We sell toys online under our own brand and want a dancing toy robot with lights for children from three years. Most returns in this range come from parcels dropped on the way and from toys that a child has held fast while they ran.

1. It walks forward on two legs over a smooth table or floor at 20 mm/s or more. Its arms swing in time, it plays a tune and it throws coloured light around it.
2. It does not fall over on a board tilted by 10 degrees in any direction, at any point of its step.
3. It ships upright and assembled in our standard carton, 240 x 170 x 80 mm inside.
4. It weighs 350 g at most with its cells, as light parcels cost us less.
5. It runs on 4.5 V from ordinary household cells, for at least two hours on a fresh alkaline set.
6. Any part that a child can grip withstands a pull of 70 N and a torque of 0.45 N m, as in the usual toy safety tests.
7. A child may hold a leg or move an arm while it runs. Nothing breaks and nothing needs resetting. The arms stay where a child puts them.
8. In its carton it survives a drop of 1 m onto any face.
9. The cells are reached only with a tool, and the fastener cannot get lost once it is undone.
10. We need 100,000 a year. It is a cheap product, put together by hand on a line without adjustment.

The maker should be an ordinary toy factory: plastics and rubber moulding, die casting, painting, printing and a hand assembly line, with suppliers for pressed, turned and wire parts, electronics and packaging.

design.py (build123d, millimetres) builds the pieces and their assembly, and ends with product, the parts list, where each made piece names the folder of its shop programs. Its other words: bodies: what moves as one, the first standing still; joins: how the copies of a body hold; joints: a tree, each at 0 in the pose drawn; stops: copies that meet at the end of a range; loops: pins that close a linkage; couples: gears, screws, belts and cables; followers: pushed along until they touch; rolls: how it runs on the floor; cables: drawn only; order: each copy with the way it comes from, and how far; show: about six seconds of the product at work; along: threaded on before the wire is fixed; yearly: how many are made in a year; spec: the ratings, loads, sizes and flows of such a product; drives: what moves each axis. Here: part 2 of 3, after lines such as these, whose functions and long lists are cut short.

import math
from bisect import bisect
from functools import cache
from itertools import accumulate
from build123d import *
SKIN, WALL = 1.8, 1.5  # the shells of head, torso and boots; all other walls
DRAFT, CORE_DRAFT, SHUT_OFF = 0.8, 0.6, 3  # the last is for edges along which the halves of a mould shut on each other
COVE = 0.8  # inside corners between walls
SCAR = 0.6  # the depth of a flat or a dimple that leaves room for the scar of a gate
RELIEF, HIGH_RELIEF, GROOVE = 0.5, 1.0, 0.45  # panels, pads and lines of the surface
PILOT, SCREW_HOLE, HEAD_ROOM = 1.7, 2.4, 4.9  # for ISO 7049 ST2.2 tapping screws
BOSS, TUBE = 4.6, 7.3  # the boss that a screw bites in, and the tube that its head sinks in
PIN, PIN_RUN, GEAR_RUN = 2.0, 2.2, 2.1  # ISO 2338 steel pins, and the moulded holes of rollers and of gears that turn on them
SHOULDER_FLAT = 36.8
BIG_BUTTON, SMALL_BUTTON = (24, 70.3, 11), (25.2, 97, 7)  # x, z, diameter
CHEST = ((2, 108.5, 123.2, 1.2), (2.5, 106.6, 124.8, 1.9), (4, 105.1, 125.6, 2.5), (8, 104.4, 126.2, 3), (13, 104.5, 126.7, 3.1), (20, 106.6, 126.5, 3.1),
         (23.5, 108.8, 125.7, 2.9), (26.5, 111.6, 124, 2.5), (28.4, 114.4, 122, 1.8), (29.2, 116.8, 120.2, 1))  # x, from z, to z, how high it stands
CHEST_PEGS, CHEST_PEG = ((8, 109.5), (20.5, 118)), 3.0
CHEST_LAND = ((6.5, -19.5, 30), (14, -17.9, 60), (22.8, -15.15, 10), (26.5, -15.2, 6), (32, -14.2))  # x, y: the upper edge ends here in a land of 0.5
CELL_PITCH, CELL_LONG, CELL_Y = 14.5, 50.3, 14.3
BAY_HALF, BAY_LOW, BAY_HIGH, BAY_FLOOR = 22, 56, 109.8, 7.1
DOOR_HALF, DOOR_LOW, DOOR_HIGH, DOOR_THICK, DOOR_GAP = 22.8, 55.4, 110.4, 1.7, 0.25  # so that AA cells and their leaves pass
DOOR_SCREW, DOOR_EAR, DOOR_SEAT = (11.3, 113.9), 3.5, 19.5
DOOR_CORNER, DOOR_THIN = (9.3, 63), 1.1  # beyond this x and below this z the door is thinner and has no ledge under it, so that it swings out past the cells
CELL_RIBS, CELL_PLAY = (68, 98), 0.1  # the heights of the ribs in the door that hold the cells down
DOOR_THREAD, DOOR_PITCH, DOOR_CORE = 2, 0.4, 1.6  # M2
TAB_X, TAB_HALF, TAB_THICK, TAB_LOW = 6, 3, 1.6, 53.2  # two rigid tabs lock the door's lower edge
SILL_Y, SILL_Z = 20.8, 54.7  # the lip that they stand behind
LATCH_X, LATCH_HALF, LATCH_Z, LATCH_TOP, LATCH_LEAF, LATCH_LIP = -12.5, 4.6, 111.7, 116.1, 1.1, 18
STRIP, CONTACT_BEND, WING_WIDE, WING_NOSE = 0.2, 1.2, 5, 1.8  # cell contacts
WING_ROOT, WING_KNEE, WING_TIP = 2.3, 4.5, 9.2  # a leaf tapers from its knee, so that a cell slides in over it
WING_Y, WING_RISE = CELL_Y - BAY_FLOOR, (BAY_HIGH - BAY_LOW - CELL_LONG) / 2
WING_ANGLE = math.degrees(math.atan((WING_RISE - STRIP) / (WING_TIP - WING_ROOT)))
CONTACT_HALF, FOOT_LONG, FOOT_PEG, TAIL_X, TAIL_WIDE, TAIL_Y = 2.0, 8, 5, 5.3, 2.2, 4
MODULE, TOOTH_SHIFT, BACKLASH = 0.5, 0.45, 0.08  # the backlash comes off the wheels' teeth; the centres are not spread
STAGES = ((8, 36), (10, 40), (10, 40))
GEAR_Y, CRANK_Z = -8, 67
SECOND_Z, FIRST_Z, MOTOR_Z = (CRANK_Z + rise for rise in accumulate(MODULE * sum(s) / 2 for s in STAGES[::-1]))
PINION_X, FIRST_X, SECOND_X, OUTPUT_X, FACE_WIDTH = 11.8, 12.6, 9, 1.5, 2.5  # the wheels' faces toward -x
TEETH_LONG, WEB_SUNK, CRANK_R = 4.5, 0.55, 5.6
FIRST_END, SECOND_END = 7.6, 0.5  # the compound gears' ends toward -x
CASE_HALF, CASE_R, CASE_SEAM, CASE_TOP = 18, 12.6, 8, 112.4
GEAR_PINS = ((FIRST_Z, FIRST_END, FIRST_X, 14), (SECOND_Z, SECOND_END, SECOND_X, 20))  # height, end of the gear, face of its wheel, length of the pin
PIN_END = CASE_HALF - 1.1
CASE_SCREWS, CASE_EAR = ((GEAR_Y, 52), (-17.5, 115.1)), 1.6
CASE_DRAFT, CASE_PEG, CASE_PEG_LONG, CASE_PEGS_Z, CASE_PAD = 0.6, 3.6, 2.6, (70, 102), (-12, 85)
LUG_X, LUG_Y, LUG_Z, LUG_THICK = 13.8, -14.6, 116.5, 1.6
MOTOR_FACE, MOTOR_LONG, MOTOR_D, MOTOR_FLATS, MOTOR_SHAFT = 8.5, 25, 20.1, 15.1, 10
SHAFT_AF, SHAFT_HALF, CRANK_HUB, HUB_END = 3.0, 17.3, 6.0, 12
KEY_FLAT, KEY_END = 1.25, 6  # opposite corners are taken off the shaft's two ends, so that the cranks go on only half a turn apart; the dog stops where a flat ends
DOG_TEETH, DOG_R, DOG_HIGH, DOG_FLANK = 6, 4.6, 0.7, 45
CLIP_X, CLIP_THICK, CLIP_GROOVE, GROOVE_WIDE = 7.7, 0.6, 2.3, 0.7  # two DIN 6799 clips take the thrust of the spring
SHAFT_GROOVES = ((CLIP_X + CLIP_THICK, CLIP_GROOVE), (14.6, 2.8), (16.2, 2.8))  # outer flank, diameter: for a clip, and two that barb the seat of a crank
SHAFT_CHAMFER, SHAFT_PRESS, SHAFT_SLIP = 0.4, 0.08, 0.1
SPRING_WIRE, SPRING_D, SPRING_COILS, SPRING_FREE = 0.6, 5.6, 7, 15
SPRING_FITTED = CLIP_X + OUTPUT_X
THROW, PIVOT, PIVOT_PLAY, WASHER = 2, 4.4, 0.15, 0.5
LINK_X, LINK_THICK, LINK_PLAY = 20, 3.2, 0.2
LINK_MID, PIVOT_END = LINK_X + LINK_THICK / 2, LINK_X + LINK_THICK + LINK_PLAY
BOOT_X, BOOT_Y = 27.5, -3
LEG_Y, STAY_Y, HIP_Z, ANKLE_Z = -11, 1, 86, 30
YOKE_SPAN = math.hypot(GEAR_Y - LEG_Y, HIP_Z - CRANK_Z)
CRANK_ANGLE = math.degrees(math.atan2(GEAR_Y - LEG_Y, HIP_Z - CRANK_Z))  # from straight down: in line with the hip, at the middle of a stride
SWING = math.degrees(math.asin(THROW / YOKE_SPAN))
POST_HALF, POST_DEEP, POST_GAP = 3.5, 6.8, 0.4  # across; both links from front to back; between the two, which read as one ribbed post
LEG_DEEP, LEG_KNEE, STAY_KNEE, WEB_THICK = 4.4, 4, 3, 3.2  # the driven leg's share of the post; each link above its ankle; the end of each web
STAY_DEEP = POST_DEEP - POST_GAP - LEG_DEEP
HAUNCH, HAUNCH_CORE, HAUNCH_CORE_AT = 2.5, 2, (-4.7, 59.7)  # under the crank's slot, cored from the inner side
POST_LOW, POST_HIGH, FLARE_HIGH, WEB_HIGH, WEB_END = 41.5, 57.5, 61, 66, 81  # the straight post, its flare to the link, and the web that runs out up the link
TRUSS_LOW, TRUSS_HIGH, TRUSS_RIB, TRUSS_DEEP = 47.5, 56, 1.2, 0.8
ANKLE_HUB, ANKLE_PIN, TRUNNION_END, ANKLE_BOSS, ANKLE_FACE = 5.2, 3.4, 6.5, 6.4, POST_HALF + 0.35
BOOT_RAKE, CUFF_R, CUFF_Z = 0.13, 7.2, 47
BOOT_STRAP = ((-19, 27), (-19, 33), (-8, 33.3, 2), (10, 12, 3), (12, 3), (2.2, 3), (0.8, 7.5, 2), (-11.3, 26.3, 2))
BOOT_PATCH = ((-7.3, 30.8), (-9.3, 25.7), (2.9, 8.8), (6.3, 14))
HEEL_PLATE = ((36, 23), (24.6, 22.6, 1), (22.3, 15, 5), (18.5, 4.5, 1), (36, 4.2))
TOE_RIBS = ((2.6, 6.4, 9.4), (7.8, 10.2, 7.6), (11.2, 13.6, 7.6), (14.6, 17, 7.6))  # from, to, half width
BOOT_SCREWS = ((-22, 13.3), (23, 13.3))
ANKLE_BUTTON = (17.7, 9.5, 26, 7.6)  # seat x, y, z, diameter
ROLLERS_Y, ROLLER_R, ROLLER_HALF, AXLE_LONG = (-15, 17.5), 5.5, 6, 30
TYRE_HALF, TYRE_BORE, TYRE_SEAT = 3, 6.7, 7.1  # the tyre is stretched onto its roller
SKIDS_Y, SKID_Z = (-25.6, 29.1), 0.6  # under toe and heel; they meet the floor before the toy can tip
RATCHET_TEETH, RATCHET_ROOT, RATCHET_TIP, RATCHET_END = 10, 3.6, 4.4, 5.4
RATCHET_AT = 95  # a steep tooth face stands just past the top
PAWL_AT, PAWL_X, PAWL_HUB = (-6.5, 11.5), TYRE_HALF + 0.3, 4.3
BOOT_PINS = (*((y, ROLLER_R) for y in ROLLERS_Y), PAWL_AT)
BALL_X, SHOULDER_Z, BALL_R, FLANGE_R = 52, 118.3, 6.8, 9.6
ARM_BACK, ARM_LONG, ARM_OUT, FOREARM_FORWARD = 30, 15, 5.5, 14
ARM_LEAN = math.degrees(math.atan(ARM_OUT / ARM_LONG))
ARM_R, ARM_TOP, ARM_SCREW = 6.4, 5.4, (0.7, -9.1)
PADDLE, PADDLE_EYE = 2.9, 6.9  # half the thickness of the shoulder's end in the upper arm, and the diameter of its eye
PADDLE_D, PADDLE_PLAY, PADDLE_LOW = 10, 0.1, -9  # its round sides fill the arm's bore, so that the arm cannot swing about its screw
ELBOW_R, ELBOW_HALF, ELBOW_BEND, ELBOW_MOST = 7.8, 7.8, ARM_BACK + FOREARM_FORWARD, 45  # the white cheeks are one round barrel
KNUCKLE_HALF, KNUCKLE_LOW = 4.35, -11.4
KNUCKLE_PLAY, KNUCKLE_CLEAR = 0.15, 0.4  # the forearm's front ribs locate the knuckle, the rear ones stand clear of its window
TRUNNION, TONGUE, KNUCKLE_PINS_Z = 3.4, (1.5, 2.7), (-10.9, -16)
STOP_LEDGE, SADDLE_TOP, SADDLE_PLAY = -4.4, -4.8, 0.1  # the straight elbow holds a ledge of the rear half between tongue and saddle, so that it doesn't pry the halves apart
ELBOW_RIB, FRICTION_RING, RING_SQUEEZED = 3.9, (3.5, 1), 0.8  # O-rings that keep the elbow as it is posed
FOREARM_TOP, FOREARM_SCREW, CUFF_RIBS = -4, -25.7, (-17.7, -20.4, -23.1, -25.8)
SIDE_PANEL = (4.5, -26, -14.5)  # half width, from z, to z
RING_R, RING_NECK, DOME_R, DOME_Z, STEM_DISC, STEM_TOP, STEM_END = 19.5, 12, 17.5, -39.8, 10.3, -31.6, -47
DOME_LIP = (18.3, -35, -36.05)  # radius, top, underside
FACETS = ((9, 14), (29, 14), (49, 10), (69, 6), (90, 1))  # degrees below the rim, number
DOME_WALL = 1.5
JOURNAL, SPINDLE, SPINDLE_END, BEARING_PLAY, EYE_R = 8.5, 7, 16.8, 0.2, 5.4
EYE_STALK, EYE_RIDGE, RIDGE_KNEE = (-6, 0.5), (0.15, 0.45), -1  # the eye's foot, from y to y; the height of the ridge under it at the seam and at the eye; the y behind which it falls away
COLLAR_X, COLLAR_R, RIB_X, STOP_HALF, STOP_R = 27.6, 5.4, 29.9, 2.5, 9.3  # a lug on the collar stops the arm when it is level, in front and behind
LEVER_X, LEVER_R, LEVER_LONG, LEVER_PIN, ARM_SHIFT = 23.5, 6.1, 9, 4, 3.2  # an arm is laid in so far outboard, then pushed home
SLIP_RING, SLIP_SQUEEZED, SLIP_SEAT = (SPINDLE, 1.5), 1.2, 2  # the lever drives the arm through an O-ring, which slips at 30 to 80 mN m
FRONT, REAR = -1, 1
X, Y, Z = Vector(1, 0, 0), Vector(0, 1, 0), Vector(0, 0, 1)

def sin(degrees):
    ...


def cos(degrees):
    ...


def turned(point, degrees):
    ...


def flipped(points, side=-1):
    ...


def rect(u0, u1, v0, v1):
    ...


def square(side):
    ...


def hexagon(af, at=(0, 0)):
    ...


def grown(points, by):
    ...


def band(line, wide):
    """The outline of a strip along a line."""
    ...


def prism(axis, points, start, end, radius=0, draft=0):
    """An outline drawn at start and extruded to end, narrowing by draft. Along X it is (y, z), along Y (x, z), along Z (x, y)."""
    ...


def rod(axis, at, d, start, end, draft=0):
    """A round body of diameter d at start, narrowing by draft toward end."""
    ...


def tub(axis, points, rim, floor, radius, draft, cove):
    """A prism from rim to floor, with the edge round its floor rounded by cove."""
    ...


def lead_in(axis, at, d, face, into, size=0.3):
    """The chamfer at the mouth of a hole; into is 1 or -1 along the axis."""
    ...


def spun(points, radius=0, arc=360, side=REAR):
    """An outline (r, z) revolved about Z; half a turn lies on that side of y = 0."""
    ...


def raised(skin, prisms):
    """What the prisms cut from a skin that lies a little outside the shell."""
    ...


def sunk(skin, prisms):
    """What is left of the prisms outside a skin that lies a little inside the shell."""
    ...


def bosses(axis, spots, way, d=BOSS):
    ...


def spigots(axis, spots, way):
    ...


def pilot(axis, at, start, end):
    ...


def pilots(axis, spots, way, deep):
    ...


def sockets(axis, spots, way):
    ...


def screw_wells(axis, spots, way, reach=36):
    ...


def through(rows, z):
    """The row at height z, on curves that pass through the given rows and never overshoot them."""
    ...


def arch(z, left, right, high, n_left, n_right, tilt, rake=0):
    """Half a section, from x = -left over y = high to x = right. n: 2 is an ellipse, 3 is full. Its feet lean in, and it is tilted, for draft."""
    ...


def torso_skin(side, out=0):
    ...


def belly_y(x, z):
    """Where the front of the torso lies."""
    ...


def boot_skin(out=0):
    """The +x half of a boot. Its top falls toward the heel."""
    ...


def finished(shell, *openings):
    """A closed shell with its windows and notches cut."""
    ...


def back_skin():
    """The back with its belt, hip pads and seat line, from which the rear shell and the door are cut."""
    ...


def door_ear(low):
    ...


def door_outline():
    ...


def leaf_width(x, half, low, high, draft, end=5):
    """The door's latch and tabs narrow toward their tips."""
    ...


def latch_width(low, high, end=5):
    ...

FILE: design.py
def door_as_moulded():
    low, high = LATCH_Z + LATCH_LEAF, LATCH_TOP
    spring = ((24, LATCH_Z), (12.2, LATCH_Z + 0.15, 2), (12.2, high - 0.15, 2), (21.2, high), (21.2, high - LATCH_LEAF + 0.05), (13.3, high - LATCH_LEAF - 0.1, 0.9), (13.3, low + 0.1, 0.9), (24, low - 0.05))
    barb = ((15, high - 0.3), (LATCH_LIP - 0.7, high + 0.8), (LATCH_LIP - 0.1, high + 0.8), (LATCH_LIP - 0.1, high - 0.3))
    back, front = SILL_Y - 0.1, SILL_Y - 0.1 - TAB_THICK
    tab = ((26, SILL_Z + 0.4), (back, SILL_Z + 0.25), (back, TAB_LOW, 0.5), (front, TAB_LOW + 0.03, 0.5), (front, BAY_LOW, 0.8), (26, BAY_LOW + 2.6))
    with BuildPart() as door:
        add(raised(back_skin(), [prism(Y, door_outline(), 27, 10, draft=CORE_DRAFT)]))
        with BuildPart(mode=Mode.SUBTRACT):
            add(torso_skin(REAR, -DOOR_THICK))
            add(prism(Y, grown(door_ear(BAY_HIGH - 0.4), 0.2), 30, DOOR_SEAT, draft=DRAFT), mode=Mode.SUBTRACT)
        add(raised(torso_skin(REAR, -DOOR_THIN), [prism(Y, rect(s * DOOR_CORNER[0], s * 30, 50, DOOR_CORNER[1]), 5, 30, 2, DRAFT) for s in (1, -1)]), mode=Mode.SUBTRACT)
        add(raised(torso_skin(REAR, -DOOR_THIN), [prism(Y, rect(-18, 18, z - 0.55, z + 0.55), 26, CELL_Y + CELL_PITCH / 2 + CELL_PLAY, draft=CORE_DRAFT) for z in CELL_RIBS]))
        add(sunk(torso_skin(REAR, -GROOVE), [prism(Y, band(((-24, 101.5), (24, 101.5)), 0.7), 15, 30)]), mode=Mode.SUBTRACT)
        with BuildPart():
            add([prism(X, spring, LATCH_X - 6, LATCH_X + 6), *(prism(X, barb, LATCH_X + s * 3, LATCH_X + s * 6) for s in (1, -1))])
            add([prism(X, tab, x - TAB_HALF - 1, x + TAB_HALF + 1) for x in (TAB_X, -TAB_X)])
            add([latch_width(100, 125), *(leaf_width(x, TAB_HALF, 50, 60, CORE_DRAFT) for x in (TAB_X, -TAB_X))], mode=Mode.INTERSECT)
            add(torso_skin(REAR, -GROOVE), mode=Mode.INTERSECT)
        add(prism(Y, ((LATCH_X - 2.8, high - 1), (LATCH_X + 2.8, high - 1), (LATCH_X + 2.8, high + 4.6, 2.7), (LATCH_X - 2.8, high + 4.6, 2.7)), 20, 21.4))
        add([rod(Y, DOOR_SCREW, DOOR_CORE, 15, 30), rod(Y, DOOR_SCREW, 4.4, DOOR_SEAT + WALL, 30, -DRAFT)], mode=Mode.SUBTRACT)
    return door.part


def make_door():
    """Its ear is tapped M2, and so keeps the waisted screw when that is undone"""
    return finished(door_as_moulded(), [rod(Y, DOOR_SCREW, DOOR_THREAD, DOOR_SEAT - 1, DOOR_SEAT + WALL + 1)])


def chest_section(x):
    low, high, lift = through(CHEST, x)
    spots = [((low + high) / 2 + (high - low) / 2 * math.copysign(abs(cos(a)) ** 0.75, cos(a)), (lift + 0.9) * abs(sin(a)) ** 0.6 - 0.9) for a in (0, 7, 20, 38, 62, 90, 118, 142, 160, 173, 180)]
    points = [Vector(x, belly_y(x, z) - out, z) for z, out in spots]
    return Wire([Edge.make_spline(points), Edge.make_line(points[-1], points[0])])


def behind_chest_land():
    (_, first, _), (_, last) = CHEST_LAND[0], CHEST_LAND[-1]
    return prism(Z, ((-40, first), *CHEST_LAND, (60, last), (60, 20), (-40, 20)), 70, 160)


@cache
def make_left_chest_plate():
    inner, outer = CHEST[0][0], CHEST[-1][0]
    with BuildPart() as plate:
        add(Solid.make_loft([chest_section((inner + outer) / 2 - (outer - inner) / 2 * cos(a) / cos(15)) for a in range(15, 166, 10)]))
        add(torso_skin(FRONT, 0.04), mode=Mode.SUBTRACT)
        add(behind_chest_land(), mode=Mode.SUBTRACT)
        add([rod(Y, at, CHEST_PEG, belly_y(*at) - 1.5, belly_y(*at) + 2.8) for at in CHEST_PEGS])
    return plate.part


def make_right_chest_plate():
    return mirrored(make_left_chest_plate())


def make_big_button():
    r = BIG_BUTTON[2] / 2
    with BuildPart() as button:
        add(spun(((0, 0), (r, 0), (r - 0.1, 1.6, 0.4), (r - 1.2, 1.6, 0.3), (r - 1.5, 1), (3.2, 1), (3, 1.8, 0.3), (2.1, 1.8), (1.9, 1.4), (1.5, 1.4), (1.3, 1.9), (0, 2))))
    return button.part


def make_small_button():
    r = SMALL_BUTTON[2] / 2
    with BuildPart() as button:
        add(spun(((0, 0), (r, 0), (r - 0.1, 1.1, 0.3), (r - 0.8, 1.1), (r - 1, 1.6, 0.3), (0, 1.7))))
        with Locations(Location((0, 0, 1.7), 50)):
            Box(2 * r - 1.4, 0.8, 1, mode=Mode.SUBTRACT)
    return button.part


def contact(wings):
    """A plate on z = 0, its foot along the floor y = 0, and leaves that press on the cells."""
    long, outer = (WING_TIP - WING_ROOT) / cos(WING_ANGLE), CONTACT_BEND + STRIP
    with BuildPart() as piece:
        add(prism(X, ((WING_Y + WING_WIDE / 2, 0), (0, 0, outer), (0, FOOT_LONG), (STRIP, FOOT_LONG), (STRIP, STRIP, CONTACT_BEND), (WING_Y + WING_WIDE / 2, STRIP)), -CONTACT_HALF, CONTACT_HALF))
        add(rod(Y, (0, FOOT_PEG), PIN, -1, 1), mode=Mode.SUBTRACT)
        leaf = band(((0, STRIP / 2), (WING_ROOT, STRIP / 2), (WING_ROOT + long * cos(WING_ANGLE), STRIP / 2 + long * sin(WING_ANGLE))), STRIP)
        leaf[1], leaf[4] = (*leaf[1], CONTACT_BEND), (*leaf[4], outer)
        add([prism(Y, flipped(leaf, s), WING_Y - WING_WIDE / 2, WING_Y + WING_WIDE / 2) for s in wings])
        taper = ((WING_KNEE, WING_WIDE / 2), (WING_TIP, WING_NOSE / 2), (WING_TIP + 1, WING_NOSE / 2), (WING_TIP + 1, WING_WIDE), (WING_KNEE, WING_WIDE))
        add([prism(Z, [(s * x, WING_Y + t * y) for x, y in taper], -1, 3) for s in wings for t in (1, -1)], mode=Mode.SUBTRACT)
    return piece.part


def make_bridge_contact():
    return contact((1, -1))


def tail_outline():
    out, inner, top = -TAIL_X - TAIL_WIDE / 2, -TAIL_X + TAIL_WIDE / 2, WING_Y - WING_WIDE / 2 - 0.9
    return [(0, top), (out, top, 0.6), (out, TAIL_Y - BAY_FLOOR, 0.6), (inner, TAIL_Y - BAY_FLOOR, 0.6), (inner, top - 1.6, 0.3), (0, top - 1.6)]


def make_end_contact():
    """One leaf, and a solder tail that passes the floor."""
    with BuildPart() as piece:
        add(contact((-1,)))
        add(prism(Z, tail_outline(), 0, STRIP))
    return piece.part


# ---- Gearbox ----
def teeth(count):
    """Involute teeth, 20 degrees. Pinions are shifted out and have a tooth on +x; wheels are shifted in and have a gap on -x."""
    shift, pitch = (TOOTH_SHIFT if count < 17 else -TOOTH_SHIFT), MODULE * count / 2
    base, root, tip = pitch * cos(20), pitch + MODULE * (shift - 1.25), pitch + MODULE * (shift + (0.85 if count < 10 else 0.95 if count < 17 else 1.1))
    involute = lambda r: math.degrees(math.sqrt((r / base) ** 2 - 1) - math.acos(base / r))
    half = math.degrees((MODULE * (math.pi / 4 + shift * math.tan(math.radians(20))) - BACKLASH / 2 * (count >= 17)) / pitch) + involute(pitch)
    start = max(base, root)
    flank = [(r, half - involute(r)) for r in (start + (tip - start) * k / 4 for k in range(5))]
    edges = []
    for k in range(count):
        mid = (k + 0.5 * (count >= 17)) * 360 / count
        spot = lambda r, a: Vector(*turned((r, 0), mid + a))
        rising, falling = ([spot(r, s * a) for r, a in flank] for s in (-1, 1))
        feet = [spot(root, a) for a in (-flank[0][1], flank[0][1], 360 / count - flank[0][1])]
        edges += [Edge.make_spline(rising), Edge.make_line(rising[-1], falling[-1]), Edge.make_spline(falling[::-1]), Edge.make_line(*feet[1:])]
        edges += [Edge.make_line(feet[0], rising[0]), Edge.make_line(falling[0], feet[1])] if start > root else []
    return Face(Wire(edges))


def toothed(count, start, end):
    return Solid.extrude(teeth(count).moved(Pos(0, 0, start)), Z * (end - start))


def wheel(count, start, hub):
    """A wheel whose web is thinned from both faces; the stub of its gate stays in that hollow."""
    rim, end = MODULE * count / 2 - 2.2, start + FACE_WIDTH
    with BuildPart() as piece:
        add(toothed(count, start, end))
        for face, way in ((start, 1), (end, -1)):
            add(spun(((hub, face - way), (rim, face - way), (rim - 0.3, face + way * WEB_SUNK), (hub + 0.3, face + way * WEB_SUNK))), mode=Mode.SUBTRACT)
    return piece.solid()


def make_pinion():
    """It is pressed on until the flat ram meets the end of the motor's shaft."""
    with BuildPart() as pinion:
        add(toothed(STAGES[0][0], PINION_X, MOTOR_FACE + MOTOR_SHAFT))
        add([rod(Z, (0, 0), PIN - 0.06, 0, 20), lead_in(Z, (0, 0), PIN - 0.06, PINION_X, 1, 0.2)], mode=Mode.SUBTRACT)
    return pinion.part


def compound_gear(wheel_teeth, wheel_x, pinion_teeth, end):
    with BuildPart() as gear:
        add(wheel(wheel_teeth, wheel_x, 3.4))
        add(toothed(pinion_teeth, end + 0.5, end + 0.5 + TEETH_LONG))
        if wheel_x > end + 0.5 + TEETH_LONG:
            add(rod(Z, (0, 0), 6.6, wheel_x, end + 0.5 + TEETH_LONG, 1))
        add(rod(Z, (0, 0), 3.95, end, end + 1))
        add([rod(Z, (0, 0), GEAR_RUN, 0, 20), lead_in(Z, (0, 0), GEAR_RUN, wheel_x + FACE_WIDTH, -1)], mode=Mode.SUBTRACT)
    return gear.part


def make_first_gear():
    return compound_gear(STAGES[0][1], FIRST_X, STAGES[1][0], FIRST_END)


def make_second_gear():
    return compound_gear(STAGES[1][1], SECOND_X, STAGES[2][0], SECOND_END)


def dog_teeth(play, inner, outer):
    """Ridges that ride out against the spring's 10 N: at 50 to 65 mN m greased and 90 dry, where the motor stalls at 115 on weak cells."""
    face, foot, top = OUTPUT_X + FACE_WIDTH, 0.3 + play + DOG_HIGH / math.tan(math.radians(DOG_FLANK)), 0.3 + play
    ridge = prism(X, ((-foot, face - 0.2), (foot, face - 0.2), (foot, face), (top, face + DOG_HIGH + play), (-top, face + DOG_HIGH + play), (-foot, face)), inner, outer)
    return [ridge.rotate(Axis.Z, k * 360 / DOG_TEETH) for k in range(DOG_TEETH)]


def make_output_gear():
    """It is loose on the shaft, and drives it through the dog."""
    with BuildPart() as gear:
        add(wheel(STAGES[2][1], OUTPUT_X, DOG_R + 0.2).rotate(Axis.Z, -CRANK_ANGLE))
        add(dog_teeth(0, 2.9, DOG_R - 0.3))
        add(rod(Z, (0, 0), SHAFT_AF / cos(30) + SHAFT_SLIP, 0, 20), mode=Mode.SUBTRACT)
    return gear.part


def keyed_bore(play, start):
    """For the crankshaft, up to its end; the flat on -x begins at start."""
    with BuildPart() as bore:
        add(prism(Z, hexagon(SHAFT_AF + play), 0, SHAFT_HALF))
        add(prism(Z, rect(-KEY_FLAT - play / 2, -SHAFT_AF, -2, 2), start, SHAFT_HALF), mode=Mode.SUBTRACT)
    return bore.solid()


def make_clutch_dog():
    """It slips over the hexagon, and sits between the end of the shaft's flat and its clip."""
    face = OUTPUT_X + FACE_WIDTH
    with BuildPart() as dog:
        add(spun(((0, face), (DOG_R, face), (DOG_R, face + 2), (3.1, face + 2.1), (3, CLIP_X), (0, CLIP_X))))
        add(dog_teeth(0.02, 2.7, DOG_R + 1), mode=Mode.SUBTRACT)
        add(keyed_bore(SHAFT_SLIP, KEY_END + SHAFT_SLIP), mode=Mode.SUBTRACT)
    return dog.part


def make_clutch_spring():
    with BuildPart() as spring:
        with BuildSketch():
            Circle(SPRING_D / 2)
            Circle(SPRING_D / 2 - SPRING_WIRE, mode=Mode.SUBTRACT)
        extrude(amount=SPRING_FITTED)
    return spring.part


def make_crankshaft():
    with BuildPart() as shaft:
        with BuildSketch():
            RegularPolygon(SHAFT_AF / 2, 6, major_radius=False)
        extrude(amount=SHAFT_HALF, both=True)
        corner = SHAFT_AF / 2 / cos(30)
        point = ((corner - SHAFT_CHAMFER, SHAFT_HALF), (corner + 1, SHAFT_HALF), (corner + 1, SHAFT_HALF - SHAFT_CHAMFER - 1))
        for cut in (point, *(rect(d / 2, corner + 1, flank - GROOVE_WIDE, flank) for flank, d in SHAFT_GROOVES)):
            add([spun([(r, s * z) for r, z in cut]) for s in (1, -1)], mode=Mode.SUBTRACT)
        add([prism(Y, rect(-s * KEY_FLAT, -s * SHAFT_AF, s * KEY_END, s * (SHAFT_HALF + 1)), -2, 2) for s in (1, -1)], mode=Mode.SUBTRACT)
    return shaft.part


def make_crank():
    """Its hub is the journal; its pin stands on +x, opposite the flat of its bore. The shaft stops on the bore's floor."""
    with BuildPart() as crank:
        add(spun(((0, HUB_END), (CRANK_HUB / 2 - 0.3, HUB_END), (CRANK_HUB / 2 - 0.06, HUB_END + 0.3), (CRANK_HUB / 2, CASE_HALF + 0.2), (CRANK_R, CASE_HALF + 0.2), (CRANK_R, LINK_X - LINK_PLAY), (0, LINK_X - LINK_PLAY))))
        add(rod(Z, (THROW, 0), PIVOT + 0.05, LINK_X - 1, PIVOT_END, CORE_DRAFT))
        chamfer(crank.faces().sort_by(Axis.Z)[-1].edges(), 0.3)
        add(keyed_bore(-SHAFT_PRESS, KEY_END), mode=Mode.SUBTRACT)
        add(pilot(Z, (THROW, 0), PIVOT_END + 0.1, CASE_HALF + LINK_PLAY), mode=Mode.SUBTRACT)
    return crank.part


def case_outline():
    front, rear, low = GEAR_Y - CASE_R, GEAR_Y + CASE_R, CRANK_Z - CASE_R
    return [(front, CASE_TOP, 3), (front, low, CASE_R), (rear, low, CASE_R), (rear, CASE_TOP, 7)]


def case_room(side, wall=WALL):
    return tub(X, [(y, z, r - wall) for y, z, r in grown(case_outline(), -wall)], CASE_SEAM, side * (CASE_HALF - wall), 0, CASE_DRAFT, COVE + WALL - wall)


def case_ear(at, start, end):
    toward = (at[0], at[1] + (3.2 if at[1] < CRANK_Z else -3.2))
    return [rod(X, at, BOSS + 0.1, start, end, DRAFT), prism(X, band((at, toward), 3.4), start, end, draft=DRAFT)]


def ridge_top(side, x):
    """The top of the ridge at x, as (y, z) from front to rear. Both its edges lean, as the mould's halves shut along them."""
    (front, rear), (low, high), run = EYE_STALK, EYE_RIDGE, CASE_HALF - WALL - side * x
    top, lean = CASE_TOP + high - (high - low) * run / (CASE_HALF - WALL - side * CASE_SEAM), run * math.tan(math.radians(SHUT_OFF))
    return [(front - lean, top), (RIDGE_KNEE, top), (rear + lean / 2, CASE_TOP + high - lean)]


def shoulder_eye(side):
    """The inner bearing of a shoulder, and the ridge that gives the wall under it its draft."""
    (front, rear), floor = EYE_STALK, side * (CASE_HALF - WALL)
    tops = {x: ridge_top(side, x) for x in (CASE_SEAM, floor)}
    ridge = Solid.make_loft([Wire.make_polygon([(x, y, z) for y, z in (*top, (top[-1][0], CASE_TOP - 3), (top[0][0], CASE_TOP - 3))]) for x, top in tops.items()], ruled=True)
    stalk = ((front + 0.1, CASE_TOP - 6, 2), (rear - 0.1, CASE_TOP - 6, 2), (rear - 0.1, SHOULDER_Z), (0.3 - EYE_R, SHOULDER_Z), (front + 0.1, CASE_TOP + 1))
    return [ridge, rod(X, (0, SHOULDER_Z), 2 * EYE_R, floor, side * (LINK_X - LINK_PLAY), CORE_DRAFT), prism(X, stalk, floor, side * (LINK_X - LINK_PLAY), draft=CORE_DRAFT)]


def case_half(side):
    """A tray with the crank's bearing, the pivots of a leg and its stay, the eye for a shoulder and its half of the two pegs."""
    crank, shoulder, hips = (GEAR_Y, CRANK_Z), (0, SHOULDER_Z), [(y, HIP_Z) for y in (LEG_Y, STAY_Y)]
    face = side * (LINK_X - LINK_PLAY)
    with BuildPart() as pegs:
        add([rod(Y, (CASE_SEAM, z), CASE_PEG, GEAR_Y - CASE_R + 0.8, GEAR_Y - CASE_R - CASE_PEG_LONG) for z in CASE_PEGS_Z])
        add(prism(X, rect(-40, 0, 0, 130), CASE_SEAM, side * 30), mode=Mode.INTERSECT)
    with BuildPart() as tray:
        add(tub(X, case_outline(), CASE_SEAM, side * CASE_HALF, 0, CASE_DRAFT, COVE + WALL))
        add(shoulder_eye(side))
        add([rod(X, hip, 6.4, side * (CASE_HALF - WALL - COVE), face, 1.5) for hip in hips])
        add(case_room(side), mode=Mode.SUBTRACT)
        add(pegs.solids())
        add(rod(X, crank, CRANK_HUB + 3, side * (CASE_HALF - 1), side * (CASE_HALF - 3), 1))
        add([rod(X, crank, CRANK_HUB + 0.12, side * 14, side * 20), lead_in(X, crank, CRANK_HUB + 0.12, side * CASE_HALF, -side)], mode=Mode.SUBTRACT)
        add([rod(X, shoulder, SPINDLE + BEARING_PLAY, side * 14, side * 20), lead_in(X, shoulder, SPINDLE + BEARING_PLAY, face, -side)], mode=Mode.SUBTRACT)
        for hip in hips:
            add(rod(X, hip, PIVOT + 0.05, side * CASE_HALF, side * PIVOT_END, CORE_DRAFT))
            add(pilot(X, hip, side * (PIVOT_END + 0.1), side * (CASE_HALF - 0.4)), mode=Mode.SUBTRACT)
    return tray.solid()


def terminal_slot():
    return prism(X, rect(GEAR_Y - 5.9, GEAR_Y + 5.9, CASE_TOP - 4.5, CASE_TOP + 2), CASE_SEAM + 1, WALL - CASE_HALF, draft=SHUT_OFF)


def motor_seat():
    """It keeps the rounded corners off the motor's rear face."""
    floor = WALL - CASE_HALF
    with BuildPart() as seat:
        add(rod(X, (GEAR_Y, MOTOR_Z), MOTOR_D + 0.1, floor, floor + 1, -DRAFT))
        add(prism(X, [(y, z, r - WALL) for y, z, r in grown(case_outline(), -WALL)], CASE_SEAM, floor, draft=CASE_DRAFT), mode=Mode.INTERSECT)
        add(prism(X, rect(-30, 30, MOTOR_Z - MOTOR_FLATS / 2 - 0.05, 130), floor, floor + 1), mode=Mode.INTERSECT)
    return seat.solid()


def make_gearbox_case():
    with BuildPart() as case:
        add(case_half(-1))
        for z, end, _, long in GEAR_PINS:
            add(rod(X, (GEAR_Y, z), 6.6, 1 - CASE_HALF, end - 0.15, 1))
            fillet(case.edges(Select.NEW), COVE)
            add(rod(X, (GEAR_Y, z), 4, -CASE_HALF - 0.1, PIN_END - long - 1.4, 1), mode=Mode.SUBTRACT)
            add([rod(X, (GEAR_Y, z), PIN + 0.04, PIN_END - long - 0.1, 10), lead_in(X, (GEAR_Y, z), PIN, end - 0.15, -1)], mode=Mode.SUBTRACT)
        for at in CASE_SCREWS:
            add(case_ear(at, CASE_SEAM, CASE_SEAM - 5.2))
            add(pilot(X, at, CASE_SEAM - 5.3, CASE_SEAM + 0.1), mode=Mode.SUBTRACT)
        add(rod(X, (GEAR_Y, MOTOR_Z), 10.15, -20, -15), mode=Mode.SUBTRACT)  # rear boss of the 130 motor
        add(motor_seat(), mode=Mode.SUBTRACT)
        add(terminal_slot(), mode=Mode.SUBTRACT)
    return case.part


def make_gearbox_cover():
    motor = (GEAR_Y, MOTOR_Z)
    with BuildPart() as cradle:  # it takes the front boss of the 130 motor, and is open toward the first gear
        add(rod(X, motor, 9, MOTOR_FACE + 0.05, CASE_HALF - 1, -DRAFT))
        add([rod(X, motor, 6.3, MOTOR_FACE, CASE_HALF, CASE_DRAFT), rod(X, (GEAR_Y, FIRST_Z), 19.8, MOTOR_FACE, CASE_HALF, CASE_DRAFT)], mode=Mode.SUBTRACT)
    with BuildPart() as cover:
        add(case_half(1))
        add(cradle.solid())
        for z, _, face, _ in GEAR_PINS:
            add(rod(X, (GEAR_Y, z), 4.4, face + FACE_WIDTH + 0.15, CASE_HALF - 1, -DRAFT))
            add([rod(X, (GEAR_Y, z), PIN + 0.04, 10, PIN_END + 0.1), lead_in(X, (GEAR_Y, z), PIN, face + FACE_WIDTH + 0.15, 1)], mode=Mode.SUBTRACT)
        for at in CASE_SCREWS:
            add(case_ear(at, CASE_SEAM, CASE_SEAM + CASE_EAR))
            add(rod(X, at, SCREW_HOLE, 0, 12), mode=Mode.SUBTRACT)
        add(prism(X, rect(LUG_Y - 0.05, LUG_Y + LUG_THICK + 0.06, CASE_TOP - 1.4, LUG_Z + 3), CASE_SEAM, CASE_HALF - 0.5, draft=0.55))
        add(prism(Y, ((LUG_X - 1.15, LUG_Z - 1.15, 1.1), (20, LUG_Z - 1.3), (20, LUG_Z + 1.3), (LUG_X - 1.15, LUG_Z + 1.15, 1.1)), LUG_Y - 1, LUG_Y + 3), mode=Mode.SUBTRACT)
        add(rod(X, motor, 5.9, 15, CASE_HALF + 0.5), mode=Mode.SUBTRACT)
    return cover.part


# ---- Legs ----
ARM_SPAN = math.hypot(LEG_Y, SHOULDER_Z - HIP_Z)
LEVER_ANGLE = math.degrees(math.atan2(SHOULDER_Z - HIP_Z, -LEG_Y))  # below the level, forward: the lever points at the hip
ARM_SWING = math.degrees(math.asin(ARM_SPAN / LEVER_LONG * sin(SWING))) - SWING
TO_CRANK, TO_SHOULDER = Vector(sin(CRANK_ANGLE), -cos(CRANK_ANGLE)), Vector(cos(LEVER_ANGLE), sin(LEVER_ANGLE))
HIP = Vector(LEG_Y, HIP_Z)
LEVER_TIP = HIP + TO_SHOULDER * (ARM_SPAN - LEVER_LONG)


def stadium(a, b, wide):
    """A slot in the plane of a link, from a to b."""
    with BuildSketch(Plane.YZ.offset(LINK_X)) as slot:
        SlotCenterPoint((a + b) / 2, b, wide)
    return slot.sketch


def post_faces(side):
    """The front and the rear of the leg's (FRONT) or the stay's (REAR) share of the post."""
    return sorted(BOOT_Y + side * (POST_DEEP / 2 - deep) for deep in (0, LEG_DEEP if side == FRONT else STAY_DEEP))

def post(side, ankle_y, top_y, knee_deep, haunch=0):
    """One link's share of the post: a deep bar from the ankle's trunnions, through the cuff and the belly, and up the link. It is widest at its parting, for draft."""
    (front, rear), inner, outer, lean = post_faces(side), BOOT_X - POST_HALF, BOOT_X + POST_HALF, sin(CORE_DRAFT)
    knee = (2 * ankle_y + (front + rear) / 2) / 3
    rows = (*((z, y - knee_deep / 2, y + knee_deep / 2, inner, BOOT_X, outer) for y, z in ((ankle_y, ANKLE_Z), (knee, ANKLE_Z + 4))),
            *((z, front, rear, inner, BOOT_X, outer) for z in (POST_LOW, POST_HIGH)), *((z, front, rear, LINK_X, LINK_MID, outer) for z in (FLARE_HIGH, WEB_HIGH)),
            (WEB_END, top_y - WEB_THICK / 2, top_y + WEB_THICK / 2, LINK_X, LINK_MID, PIVOT_END + 0.5))
    sections = [[(x, y + s * lean * abs(x - mid), z) for y, s in ((y0, 1), (y1, -1)) for x in (x0, mid, x1)[::s]] for z, y0, y1, x0, mid, x1 in rows]
    for corners in sections[-3:-1]:  # from the flare to the web, the front stands forward where it meets the link
        corners[:2] = [(x, y - haunch, z) for x, y, z in corners[:2]]
    face, ankle = (front, rear)[side == REAR], (ankle_y, ANKLE_Z)
    left, right, slant = inner + TRUSS_RIB, outer - TRUSS_RIB, TRUSS_RIB / 2
    truss = (((left, TRUSS_LOW + 3 * slant), (right - slant, TRUSS_HIGH), (left, TRUSS_HIGH)), ((left + slant, TRUSS_LOW), (right, TRUSS_LOW), (right, TRUSS_HIGH - 3 * slant)))
    with BuildPart() as bar:
        add(Solid.make_loft([Wire.make_polygon(corners) for corners in sections], ruled=True))
        for s in (1, -1):
            add([rod(X, ankle, ANKLE_HUB, BOOT_X, BOOT_X + s * (ANKLE_FACE - 0.15), CORE_DRAFT), rod(X, ankle, ANKLE_PIN + 0.1, BOOT_X, BOOT_X + s * TRUNNION_END, CORE_DRAFT)])
        add([rod(X, ankle, 1.5, BOOT_X + s * (TRUNNION_END + 0.1), BOOT_X, CORE_DRAFT) for s in (1, -1)], mode=Mode.SUBTRACT)
        add([prism(Y, pocket, face + side * 0.1, face - side * TRUSS_DEEP, 0.3, 2) for pocket in truss], mode=Mode.SUBTRACT)
    return bar.solid()


@cache
def make_left_leg():
    """It swings on its hip. The crank pin runs in its lower slot, and the pin of the arm's lever in the upper one"""
    yoke = [HIP + TO_CRANK * (YOKE_SPAN + s * (THROW + 0.3)) for s in (-1, 1)]
    fork = [LEVER_TIP + TO_SHOULDER * past for past in (-0.3, 0.8)]
    with BuildPart() as leg:
        for bar in (stadium(HIP, yoke[1], 9), stadium(HIP, fork[1], 8.2)):
            extrude(bar, amount=LINK_THICK)
        add(post(FRONT, LEG_Y, LEG_Y + 3.5, LEG_KNEE, HAUNCH))
        add(rod(X, HAUNCH_CORE_AT, HAUNCH_CORE, LINK_X - 1, BOOT_X + 1, CORE_DRAFT), mode=Mode.SUBTRACT)
        for slot in (stadium(*yoke, PIVOT + 0.2), stadium(*fork, LEVER_PIN + 0.2)):
            extrude(slot, amount=2 * LINK_THICK + 2 * POST_HALF, taper=-CORE_DRAFT, mode=Mode.SUBTRACT)
        add(hip_hole(LEG_Y), mode=Mode.SUBTRACT)
    return leg.part


@cache
def make_left_stay():
    """It is as long as the leg, and hangs behind it"""
    with BuildPart() as stay:
        extrude(stadium(Vector(STAY_Y, HIP_Z), Vector(STAY_Y, WEB_END + 1), 7.4), amount=LINK_THICK)
        add(post(REAR, STAY_Y, STAY_Y, STAY_KNEE))
        add(hip_hole(STAY_Y), mode=Mode.SUBTRACT)
    return stay.part


def hip_hole(y):
    return [rod(X, (y, HIP_Z), PIVOT + PIVOT_PLAY, LINK_X - 1, PIVOT_END), lead_in(X, (y, HIP_Z), PIVOT + PIVOT_PLAY, LINK_X, 1)]


def mirrored(shape):
    with BuildPart() as other:
        add(shape)
        mirror(about=Plane.YZ, mode=Mode.REPLACE)
    return other.part


def make_right_leg():
    return mirrored(make_left_leg())


def make_right_stay():
    return mirrored(make_left_stay())


def boot_top(out=0):
    """The cone and the cuff round the leg."""
    rows = ((35.5 + out, 16.6, 9.8, 12.6), (44.2 + out, 8, 7.6, 7.5))
    cone = Solid.make_loft([arch(z, back + out, front + out, half + out, n, n, -sin(DRAFT)) for (z, back, front, half), n in zip(rows, (2.7, 2.1))], ruled=True)
    return [cone.rotate(Axis.Z, -90), spun(((0, 40), (CUFF_R + out, 40), (CUFF_R + out, CUFF_Z + out - 0.15, 0.8), (0, CUFF_Z + out + 0.25)), arc=180).rotate(Axis.Z, -90)]


@cache
def boot_outside():
    x, y, z, d = ANKLE_BUTTON
    ribs = [prism(X, rect(-34, -22, low, high), -1, half, draft=1) for low, high, half in TOE_RIBS] + [prism(X, ((-34, 18), (-15.5, 18), (-15.5, 26.8), (-34, 29)), -1, TOE_RIBS[-1][2], draft=1)]
    with BuildPart() as boot:
        add(boot_skin())
        add(raised(boot_skin(RELIEF), [prism(X, BOOT_STRAP, -1, 20, draft=DRAFT), prism(X, HEEL_PLATE, -1, 20, draft=DRAFT), prism(X, rect(-16, -7, 34, 39.8), -1, 9.5, draft=1),
                                       prism(X, rect(16.2, 24, 34, 35.6), -1, 11, draft=1), prism(X, ((-34, 2.2), (-14.3, 2.2), (-14.3, 26.2), (-34, 28)), -1, 10.2, draft=1)]))
        add(raised(boot_skin(HIGH_RELIEF), [prism(X, BOOT_PATCH, 8, 22, 0.8), prism(X, rect(-16, -8.6, 35.3, 38.6), -1, 6.5, draft=1), *ribs]))
        add(boot_top())
        add(raised(boot_top(RELIEF)[0], [prism(X, rect(-12, 18, 37, 43.6), -1, 4.6, draft=1)]))
        add(rod(X, (y, z), d + 0.8, x, x - 3.6, -8))
        add([prism(X, ((at - 1.5, 2.2), (at - 1.5, SKID_Z, 0.5), (at + 1.5, SKID_Z, 0.5), (at + 1.5, 2.2)), 0, 2.6) for at in SKIDS_Y])
    return boot.solid()


@cache
def boot_shell(inner):
    """The +x half of a boot. The inner half has the screw wells, the outer one the bosses."""
    ankles = [(y - BOOT_Y, ANKLE_Z) for y in (LEG_Y, STAY_Y)]
    with BuildPart() as shell:
        add(boot_outside())
        with BuildPart(mode=Mode.SUBTRACT):
            add([boot_skin(-SKIN), *boot_top(-SKIN)])
            add(bosses(X, BOOT_SCREWS, 1, TUBE if inner else BOSS), mode=Mode.SUBTRACT)
            add([rod(X, at, BOSS, ROLLER_HALF + 0.15, 22, -CORE_DRAFT) for at in BOOT_PINS], mode=Mode.SUBTRACT)  # for the axles and the pawl's pin
            add([prism(X, rect(at[0] - 1, at[0] + 1, 1, at[1]), ROLLER_HALF + 0.15, 22) for at in BOOT_PINS[:2]], mode=Mode.SUBTRACT)
            add(rod(X, (PAWL_AT[0] - 6, PAWL_AT[1] + 2.2), 2, TYRE_HALF + 0.6, 22, -CORE_DRAFT), mode=Mode.SUBTRACT)  # stop over the pawl
            add([rod(X, at, ANKLE_BOSS, ANKLE_FACE, 18, -CORE_DRAFT) for at in ankles], mode=Mode.SUBTRACT)  # bearings of leg and stay
        add([rod(X, at, PIN + 0.22, ROLLER_HALF, AXLE_LONG / 2 + 0.15, CORE_DRAFT) for at in BOOT_PINS] + [rod(X, at, ANKLE_PIN + 0.18, ANKLE_FACE - 0.1, end, CORE_DRAFT) for at, end in zip(ankles, (11, 14))], mode=Mode.SUBTRACT)
        add([lead_in(X, at, PIN + 0.2, ROLLER_HALF + 0.15, 1) for at in BOOT_PINS] + [lead_in(X, at, ANKLE_PIN + 0.18, ANKLE_FACE, 1) for at in ankles], mode=Mode.SUBTRACT)
        if inner:
            add(sockets(X, BOOT_SCREWS, 1), mode=Mode.SUBTRACT)
        else:
            add(spigots(X, BOOT_SCREWS, 1))
            add(pilots(X, BOOT_SCREWS, 1, 9.8), mode=Mode.SUBTRACT)
    return shell.solid()


def boot_windows(inner):
    x, y, z, _ = ANKLE_BUTTON
    return [rod(X, (y, z), CHEST_PEG + 0.08, x + 1, x - 4.5), *(screw_wells(X, BOOT_SCREWS, 1, 22) if inner else ())]


def boot_notches():
    """The slot in which the post swings, and the pockets for the rollers."""
    reach = POST_DEEP / 2 + (CUFF_Z - ANKLE_Z) * sin(SWING) + 0.5
    return [prism(X, rect(-reach, reach, POST_LOW - 2, CUFF_Z + 2), -1, POST_HALF + 0.2, draft=SHUT_OFF),
            *(prism(X, rect(y - 5.85, y + 5.85, -1, 3.95), -1, ROLLER_HALF + 0.15, draft=SHUT_OFF) for y in ROLLERS_Y)]


@cache
def make_left_outer_boot():
    return finished(boot_shell(False), boot_windows(False), boot_notches())


@cache
def make_right_inner_boot():
    return finished(boot_shell(True), boot_windows(True), boot_notches())


def make_right_outer_boot():
    return mirrored(make_left_outer_boot())


def make_left_inner_boot():
    return mirrored(make_right_inner_boot())


def make_ankle_button():
    r = ANKLE_BUTTON[3] / 2
    with BuildPart() as button:
        add(spun(((0, -2.8), (CHEST_PEG / 2 - 0.3, -2.8), (CHEST_PEG / 2, -2.5), (CHEST_PEG / 2, 0), (r, 0), (r - 0.15, 1.1, 0.6), (2, 1.35), (1.6, 2.1, 1), (0, 2.3))))
    return button.part


def make_roller():
    """About X, with its ratchet on +x. It bears on the ends of its hub, which stands proud of the gate's stub"""
    ratchet = [turned((r, 0), RATCHET_AT + k * 360 / RATCHET_TEETH) for k in range(RATCHET_TEETH) for r in (RATCHET_ROOT, RATCHET_TIP)]
    with BuildPart() as roller:
        add([prism(X, ratchet, TYRE_HALF, RATCHET_END), rod(X, (0, 0), 4, RATCHET_END, ROLLER_HALF)])
        add(rod(X, (0, 0), TYRE_SEAT, TYRE_HALF, -TYRE_HALF, 0.6))
        add(rod(X, (0, 0), 4.4, -TYRE_HALF, -ROLLER_HALF))
        add([rod(X, (0, 0), PIN_RUN, -10, 10), lead_in(X, (0, 0), PIN_RUN, ROLLER_HALF, -1)], mode=Mode.SUBTRACT)
    return roller.part


def make_tyre():
    """Ribbed, about Z"""
    with BuildPart() as tyre:
        with BuildSketch():
            Circle(ROLLER_R)
            Circle(TYRE_BORE / 2, mode=Mode.SUBTRACT)
            with PolarLocations(ROLLER_R + 0.15, 20, start_angle=9):
                Circle(0.5, mode=Mode.SUBTRACT)
        extrude(amount=TYRE_HALF - 0.05, both=True)
    return tyre.part


def make_pawl():
    """Its weight drops it into the front roller's ratchet, so that the boot rolls forward only"""
    y, z = ROLLERS_Y[0] - PAWL_AT[0], ROLLER_R - PAWL_AT[1] + RATCHET_ROOT
    with BuildPart() as pawl:
        add(prism(X, ((y - 0.15, z + 0.01), (y + 2.3, z + 0.7), (0, -1.2), (0, 1.2), (y - 0.3, z + 1.3, 0.3)), PAWL_X, RATCHET_END))
        add([rod(X, (0, 0), PAWL_HUB, PAWL_X, end, 0.6) for end in (ROLLER_HALF, -ROLLER_HALF)])
        add(rod(X, (0, 0), PIN_RUN, -10, 10), mode=Mode.SUBTRACT)
    return pawl.part


# ---- Arms. Shoulder and upper arm are built about the ball, the rest about the elbow ----
LEANING = Rot(0, -ARM_LEAN, 0)
ELBOW = Pos(ARM_OUT, 0, -ARM_LONG)


def spun_on_x(points, side):
    return spun(points, arc=180, side=side).rotate(Axis.Y, 90)


def ball(r, low, side):
    """Half of the shoulder ball, which ends in a skirt toward the arm."""
    skirt = (r - 0.9, low + 0.3)
    with BuildPart() as half:
        with BuildSketch(Plane.XZ):
            with BuildLine():
                ThreePointArc((0, r), (r * cos(30), r * sin(30)), (r * cos(20), -r * sin(20)))
                Polyline((r * cos(20), -r * sin(20)), skirt, (0, low), (0, r))
            make_face()
        revolve(axis=Axis.Z, revolution_arc=180)
    return half.solid().rotate(Axis.Z, 0 if side == REAR else 180).moved(LEANING)


def paddle(side):
    """Half of the shoulder's end in the upper arm: a round plug with a flat, and an eye for the screw"""
    flats = [prism(Y, rect(-ARM_R, ARM_R, -4.4, PADDLE_LOW), 0, side * PADDLE), rod(Y, ARM_SCREW, PADDLE_EYE, 0, side * PADDLE)]
    return raised(rod(Z, (0, 0), PADDLE_D, 0, -ARM_LONG), flats)


@cache
def shoulder_shell(side):
    flange, rib, collar, end, r = *(x - BALL_X for x in (SHOULDER_FLAT + 0.15, RIB_X - 0.2, COLLAR_X, SPINDLE_END)), JOURNAL / 2
    shaft = ((0, end - 0.1), (SPINDLE / 2 - 0.3, end), (SPINDLE / 2, end + 0.3), (SPINDLE / 2, collar), (COLLAR_R, collar + 0.1), (COLLAR_R, rib - 0.1), (r, rib), (r, flange),
             (FLANGE_R, flange + 0.3), (FLANGE_R - 0.1, flange + 2.4, 0.6), (7.3, flange + 2.7), (6.8, flange + 4, 0.5), (4.9, flange + 4.6, 1), (4.6, -6), (4.6, -3), (0, -3))
    pegs = [(flange + 2, s * 5) for s in (1, -1)]
    with BuildPart() as half:
        add([spun_on_x(shaft, side), ball(BALL_R, 0.1 - ARM_TOP, side)])
        add(prism(Y, rect(collar + 0.15, rib - 0.15, -r, -STOP_R), 0, side * STOP_HALF))  # the lug that stops the arm before its leads twist
        with Locations(LEANING):
            add(paddle(side))
            add(rod(Y, ARM_SCREW, BOSS, -3, 3), mode=Mode.SUBTRACT)
        add([rod(Y, at, 1.6 if side == FRONT else 1.7, -0.5, 1.5 if side == FRONT else 1.7) for at in pegs], mode=Mode.ADD if side == FRONT else Mode.SUBTRACT)
    return half.solid()


def shoulder_notches(side):
    """The way for the lamp's wires, and the hollow of the ball with two ribs that carry the arm"""
    with BuildPart() as way:
        add(spun_on_x(((0, SPINDLE_END - BALL_X - 1), (1.7, SPINDLE_END - BALL_X - 1), (1.7, -13.3), (3.1, -11.5), (3.1, -2), (0, -2)), side))
        add(ball(BALL_R - WALL, 1.4 - ARM_TOP, side))
        with Locations(LEANING):
            add(prism(Y, rect(-PADDLE_D / 2 - 0.1, -2.7, -2, PADDLE_LOW - 2), 0, side * 1.2))
            add([prism(Y, rect(x - 0.85, x + 0.85, -6, 7), side * 7, -side * 0.1, draft=DRAFT) for x in (-1.2, 2.4)], mode=Mode.SUBTRACT)
    return way.solids()


def make_shoulder_pin_half():
    return finished(shoulder_shell(FRONT), shoulder_notches(FRONT))


def make_shoulder_socket_half():
    return finished(shoulder_shell(REAR), shoulder_notches(REAR))


def make_arm_lever():
    """On X, its pin toward -x. It is loose on the shoulder's spindle, between leg and collar, and grips it through the O-ring in its seat"""
    outer, tip, seat = COLLAR_X - 0.1, (-LEVER_LONG, 0), SPINDLE + 2 * SLIP_SQUEEZED
    with BuildPart() as lever:
        with BuildSketch(Plane.YZ.offset(outer)):
            Circle(LEVER_R)
            with Locations((-LEVER_LONG / 2 - 1.5, 0)):
                SlotOverall(LEVER_LONG + 3, 6)
        extrude(amount=LEVER_X - outer, taper=CORE_DRAFT)
        add(rod(X, tip, LEVER_PIN + 0.05, LEVER_X, LINK_X + LINK_PLAY, CORE_DRAFT))
        chamfer(lever.faces().sort_by(Axis.X)[0].edges(), 0.3)
        add([rod(X, (0, 0), SPINDLE + BEARING_PLAY, LEVER_X - 1, outer), rod(X, (0, 0), seat, outer - SLIP_SEAT, outer + 1), lead_in(X, (0, 0), seat, outer, -1)], mode=Mode.SUBTRACT)
        add(rod(X, tip, 1.8, LINK_X - 1, outer + 0.1, CORE_DRAFT), mode=Mode.SUBTRACT)
    return lever.part


def upper_arm_body(side, out=0):
    top, r, half = -ARM_TOP + out, ARM_R + out, ELBOW_HALF + out
    tube = ((0, top), (r - 0.2, top - 0.3, 0.5), (r, -12), (r, -15), (0, -15))
    barrel = ((0, -half), (ELBOW_R + out, 0.5 - half, 4.6 + out), (ELBOW_R + out, half - 0.5, 4.6 + out), (0, half))
    return [spun(tube, arc=180, side=side).moved(LEANING), spun_on_x(barrel, side).moved(ELBOW)]


def ribs_across(side, inner, low, high):
    """Two drafted ribs from the seam to the wall."""
    return [prism(Y, rect(s * (inner - 0.2), s * (inner + 1.5), low, high), side * 14, -side * 0.3, draft=DRAFT) for s in (1, -1)]


def arm_spigot():
    """It passes the shoulder's end and stops short of the rear half"""
    return rod(Y, ARM_SCREW, BOSS - 0.2, -PADDLE - 0.5, PADDLE - 0.15, CORE_DRAFT)


@cache
def upper_arm_shell(side):
    with BuildPart() as shell:
        add(upper_arm_body(side))
        with BuildPart(mode=Mode.SUBTRACT):
            add(upper_arm_body(side, -1.4))
            add([rib.moved(ELBOW) for rib in ribs_across(side, ELBOW_RIB, -3.2, 3.2)], mode=Mode.SUBTRACT)  # bearings of the elbow
            add(rod(Y, ARM_SCREW, 6 if side == FRONT else TUBE, side * PADDLE, side * 9, -CORE_DRAFT).moved(LEANING), mode=Mode.SUBTRACT)  # the screw clamps the shoulder's end between them
            if side == REAR:
                add(prism(Y, rect(-ELBOW_HALF, ELBOW_HALF, STOP_LEDGE, -ELBOW_R), TONGUE[1], ELBOW_R, draft=-DRAFT).moved(ELBOW), mode=Mode.SUBTRACT)
        if side == FRONT:
            add(arm_spigot().moved(LEANING))
            add(pilot(Y, ARM_SCREW, PADDLE + 0.1, -3.4).moved(LEANING), mode=Mode.SUBTRACT)
        add(rod(X, (0, 0), TRUNNION + 0.2, -5.8, 5.8).moved(ELBOW), mode=Mode.SUBTRACT)
    return shell.solid()


def upper_arm_windows(side):
    return [rod(Y, ARM_SCREW, d, start, 10, draft).moved(LEANING) for d, start, draft in ((SCREW_HOLE, 1, 0), (HEAD_ROOM, PADDLE + WALL, -CORE_DRAFT))] if side == REAR else []


def upper_arm_notches(side):
    """The bore for the shoulder, and the slot whose ends stop the elbow."""
    swing = [(TONGUE[1], 0), (TONGUE[1], -11), turned((-TONGUE[1], -11), -ELBOW_MOST), turned((-TONGUE[1], 0), -ELBOW_MOST)]
    top = raised(rod(Z, (0, 0), PADDLE_D + PADDLE_PLAY, 0, -ARM_LONG), [prism(Y, rect(-ARM_R, ARM_R, -4, -11), -side, side * PADDLE)])
    if side == FRONT:
        top = sunk(arm_spigot(), top)
    return [*(slot.moved(LEANING) for slot in top),
            *(slot.moved(ELBOW) for slot in raised(prism(X, swing, -5, 5), [prism(Y, rect(-3.6, 3.6, -14, -1.8), -side, side * 12, draft=1)]))]


@cache
def make_left_upper_arm_front():
    return finished(upper_arm_shell(FRONT), upper_arm_notches(FRONT))


@cache
def make_left_upper_arm_rear():
    return finished(upper_arm_shell(REAR), upper_arm_windows(REAR), upper_arm_notches(REAR))


def make_right_upper_arm_front():
    return mirrored(make_left_upper_arm_front())


def make_right_upper_arm_rear():
    return mirrored(make_left_upper_arm_rear())


def make_elbow():
    """Two pins on each side hold it fast in the forearm. Its hubs press two O-rings against the ribs of the upper arm."""
    thick, half = TONGUE
    low = KNUCKLE_PINS_Z[-1] - half
    pad = ((7.3, -4.5, 0.5), (10.3, -4.5, 1.5), (12.3, -9, 8), (12.3, KNUCKLE_LOW, 1.5), (8.8, KNUCKLE_LOW, 0.5), (8.5, -9))
    tongue = ((-half, half, half), (half, half, half), (half, -8.3), (6, -7.2), (9.5, -7.2), (9.5, KNUCKLE_LOW + 0.2), (half, low, 2.5), (-half, low, 2.5))
    with BuildPart() as knuckle:
        for s in (1, -1):
            add([prism(X, tongue, 0, s * thick, draft=CORE_DRAFT), prism(X, pad, 0, s * KNUCKLE_HALF, draft=1)])
            add(sunk(rod(X, (0, 0), 2 * (ELBOW_R + SADDLE_PLAY), 0, s * 2 * thick, -CORE_DRAFT), [prism(X, rect(0, 9, SADDLE_TOP, -9), 0, s * thick, draft=CORE_DRAFT)]))
            add([rod(X, (0, 0), 5.25, 0, s * (ELBOW_RIB - RING_SQUEEZED), 1), rod(X, (0, 0), TRUNNION, 0, s * 5.5)])
            add([pin for z in KNUCKLE_PINS_Z for pin in (rod(X, (0, z), 4.2, 0, s * KNUCKLE_HALF, 1), rod(X, (0, z), TRUNNION, 0, s * 6.2))])
        add([rod(X, (0, 0), 1.5, s * 5.6, 0, CORE_DRAFT) for s in (1, -1)], mode=Mode.SUBTRACT)
    return knuckle.part


def sleeve(side, out=0):
    """The forearm's cone, with a band and a bead at its top."""
    return spun(((0, FOREARM_TOP + 0.4), (10.4 + out, FOREARM_TOP - 0.3, 0.6), (11.2 + out, -9), (12.1 + out, -9.2, 0.4), (12.3 + out, -10.1, 0.4), (11.9 + out, -10.4), (16.7 + out, -30.4, 1.8), (0, -31.5)), arc=180, side=side)


@cache
def forearm_shell(side):
    screw = [(0, FOREARM_SCREW)]
    ribs = [prism(Y, rect(-4, 4, z - 1.05, z + 1.05), side * 8, side * 20, 0.4) for z in CUFF_RIBS]
    with BuildPart() as shell:
        add(sleeve(side))
        add(raised(sleeve(side, 0.7), ribs))
        add(raised(sleeve(side, 0.4), [prism(Y, rect(s * 10, s * 20, *SIDE_PANEL[1:]), -side, side * SIDE_PANEL[0], draft=DRAFT) for s in (1, -1)]))
        with BuildPart(mode=Mode.SUBTRACT):
            add(spun(((0, FOREARM_TOP - 1), (9.2, FOREARM_TOP - 1.6), (9.9, -10), (14.8, -29.1), (0, -30.1)), arc=180, side=side))
            add(ribs_across(side, KNUCKLE_HALF + (KNUCKLE_PLAY if side == FRONT else KNUCKLE_CLEAR), KNUCKLE_PINS_Z[-1] - 3.2, -8), mode=Mode.SUBTRACT)
            add(bosses(Y, screw, side, BOSS if side == FRONT else TUBE), mode=Mode.SUBTRACT)
        add([rod(X, (0, z), TRUNNION + 0.1, -6.6, 6.6) for z in KNUCKLE_PINS_Z], mode=Mode.SUBTRACT)
        if side == FRONT:
            add(spigots(Y, screw, side))
            add(pilots(Y, screw, side, 12), mode=Mode.SUBTRACT)
        else:
            add(sockets(Y, screw, side), mode=Mode.SUBTRACT)
    return shell.solid()


def forearm_windows(side):
    knuckle = prism(Y, rect(-KNUCKLE_HALF - 0.25, KNUCKLE_HALF + 0.25, KNUCKLE_LOW - 0.2, 0), 15, 6.2, 1, DRAFT)
    return [knuckle, *screw_wells(Y, [(0, FOREARM_SCREW)], side, 20)] if side == REAR else []


def forearm_notches():
    """The holes for the elbow and the ring."""
    return [prism(Z, rect(-7.9, 7.9, -7.1, 7.1), -2, -6.2, 4.8), *sunk(bosses(Y, [(0, FOREARM_SCREW)], REAR, TUBE), [rod(Z, (0, 0), 2 * RING_NECK, -28.5, -33)])]


def make_forearm_front():
    return finished(forearm_shell(FRONT), forearm_notches())


def make_forearm_rear():
    return finished(forearm_shell(REAR), forearm_windows(REAR), forearm_notches())


def ring_shell():
    with BuildPart() as ring:
        add(spun(((0, -27.2), (13.4, -28.1), (13.4, -29.1), (RING_NECK, -29.2), (RING_NECK, -31.7), (RING_R - 1.3, -33.1), (RING_R - 1.2, -33.6), (RING_R, -33.8, 0.5), (RING_R, -37.2, 0.5), (0, -38.5)), arc=180))
    return ring.solid()


def ring_notches():
    """Grooves for the stem's disc and the dome's lip, and the gap in which the forearm's screw boss keys the ring"""
    (r, top, low), bore = DOME_LIP, STEM_DISC - 1.1
    return [spun(((0, -26), (bore, -26), (bore, STEM_TOP + 0.15), (STEM_DISC + 0.2, STEM_TOP + 0.05), (STEM_DISC + 0.2, STEM_TOP - 1.15), (bore, STEM_TOP - 1.25), (bore, STEM_TOP - 2.3),
                  (r + 0.15, top + 0.08), (r + 0.15, low - 0.04), (DOME_R + 0.1, low - 0.12), (DOME_R + 0.1, -40), (0, -40)), arc=180),
            prism(Y, rect(-4, 4, FOREARM_SCREW - TUBE / 2 - 1, -26), 0, 14, draft=SHUT_OFF)]


def make_ring_half():
    """Two of them close round the dome, and the cuff closes round them."""
    return finished(ring_shell(), ring_notches())


def make_dome():
    (r, top, low), inside = DOME_LIP, DOME_R - 0.5 - DOME_WALL
    facets = [Vector(*turned((cos(below), 0), (k + row / 2) * 360 / count), -sin(below)) for row, (below, count) in enumerate(FACETS) for k in range(count)]
    with BuildPart() as dome:
        add(prism(Z, square(2 * r), low, DOME_Z - 20))
        for way in facets:
            split(bisect_by=Plane(Z * DOME_Z + way * (DOME_R - 0.5), z_dir=way), keep=Keep.BOTTOM)
        add(rod(Z, (0, 0), 2 * DOME_R, low + 1, DOME_Z - 20, DRAFT), mode=Mode.INTERSECT)
        add(rod(Z, (0, 0), 2 * r, low, top))
        split(bisect_by=Plane.YZ.offset(r - SCAR), keep=Keep.BOTTOM)  # a flat for the gate
        with BuildSketch(Plane.XZ):
            with BuildLine():
                RadiusArc((0, DOME_Z - inside), (inside, DOME_Z), -inside)
                Polyline((inside, DOME_Z), (inside + 0.3, top), (0, top), (0, DOME_Z - inside))
            make_face()
        revolve(axis=Axis.Z, mode=Mode.SUBTRACT)
    return dome.part
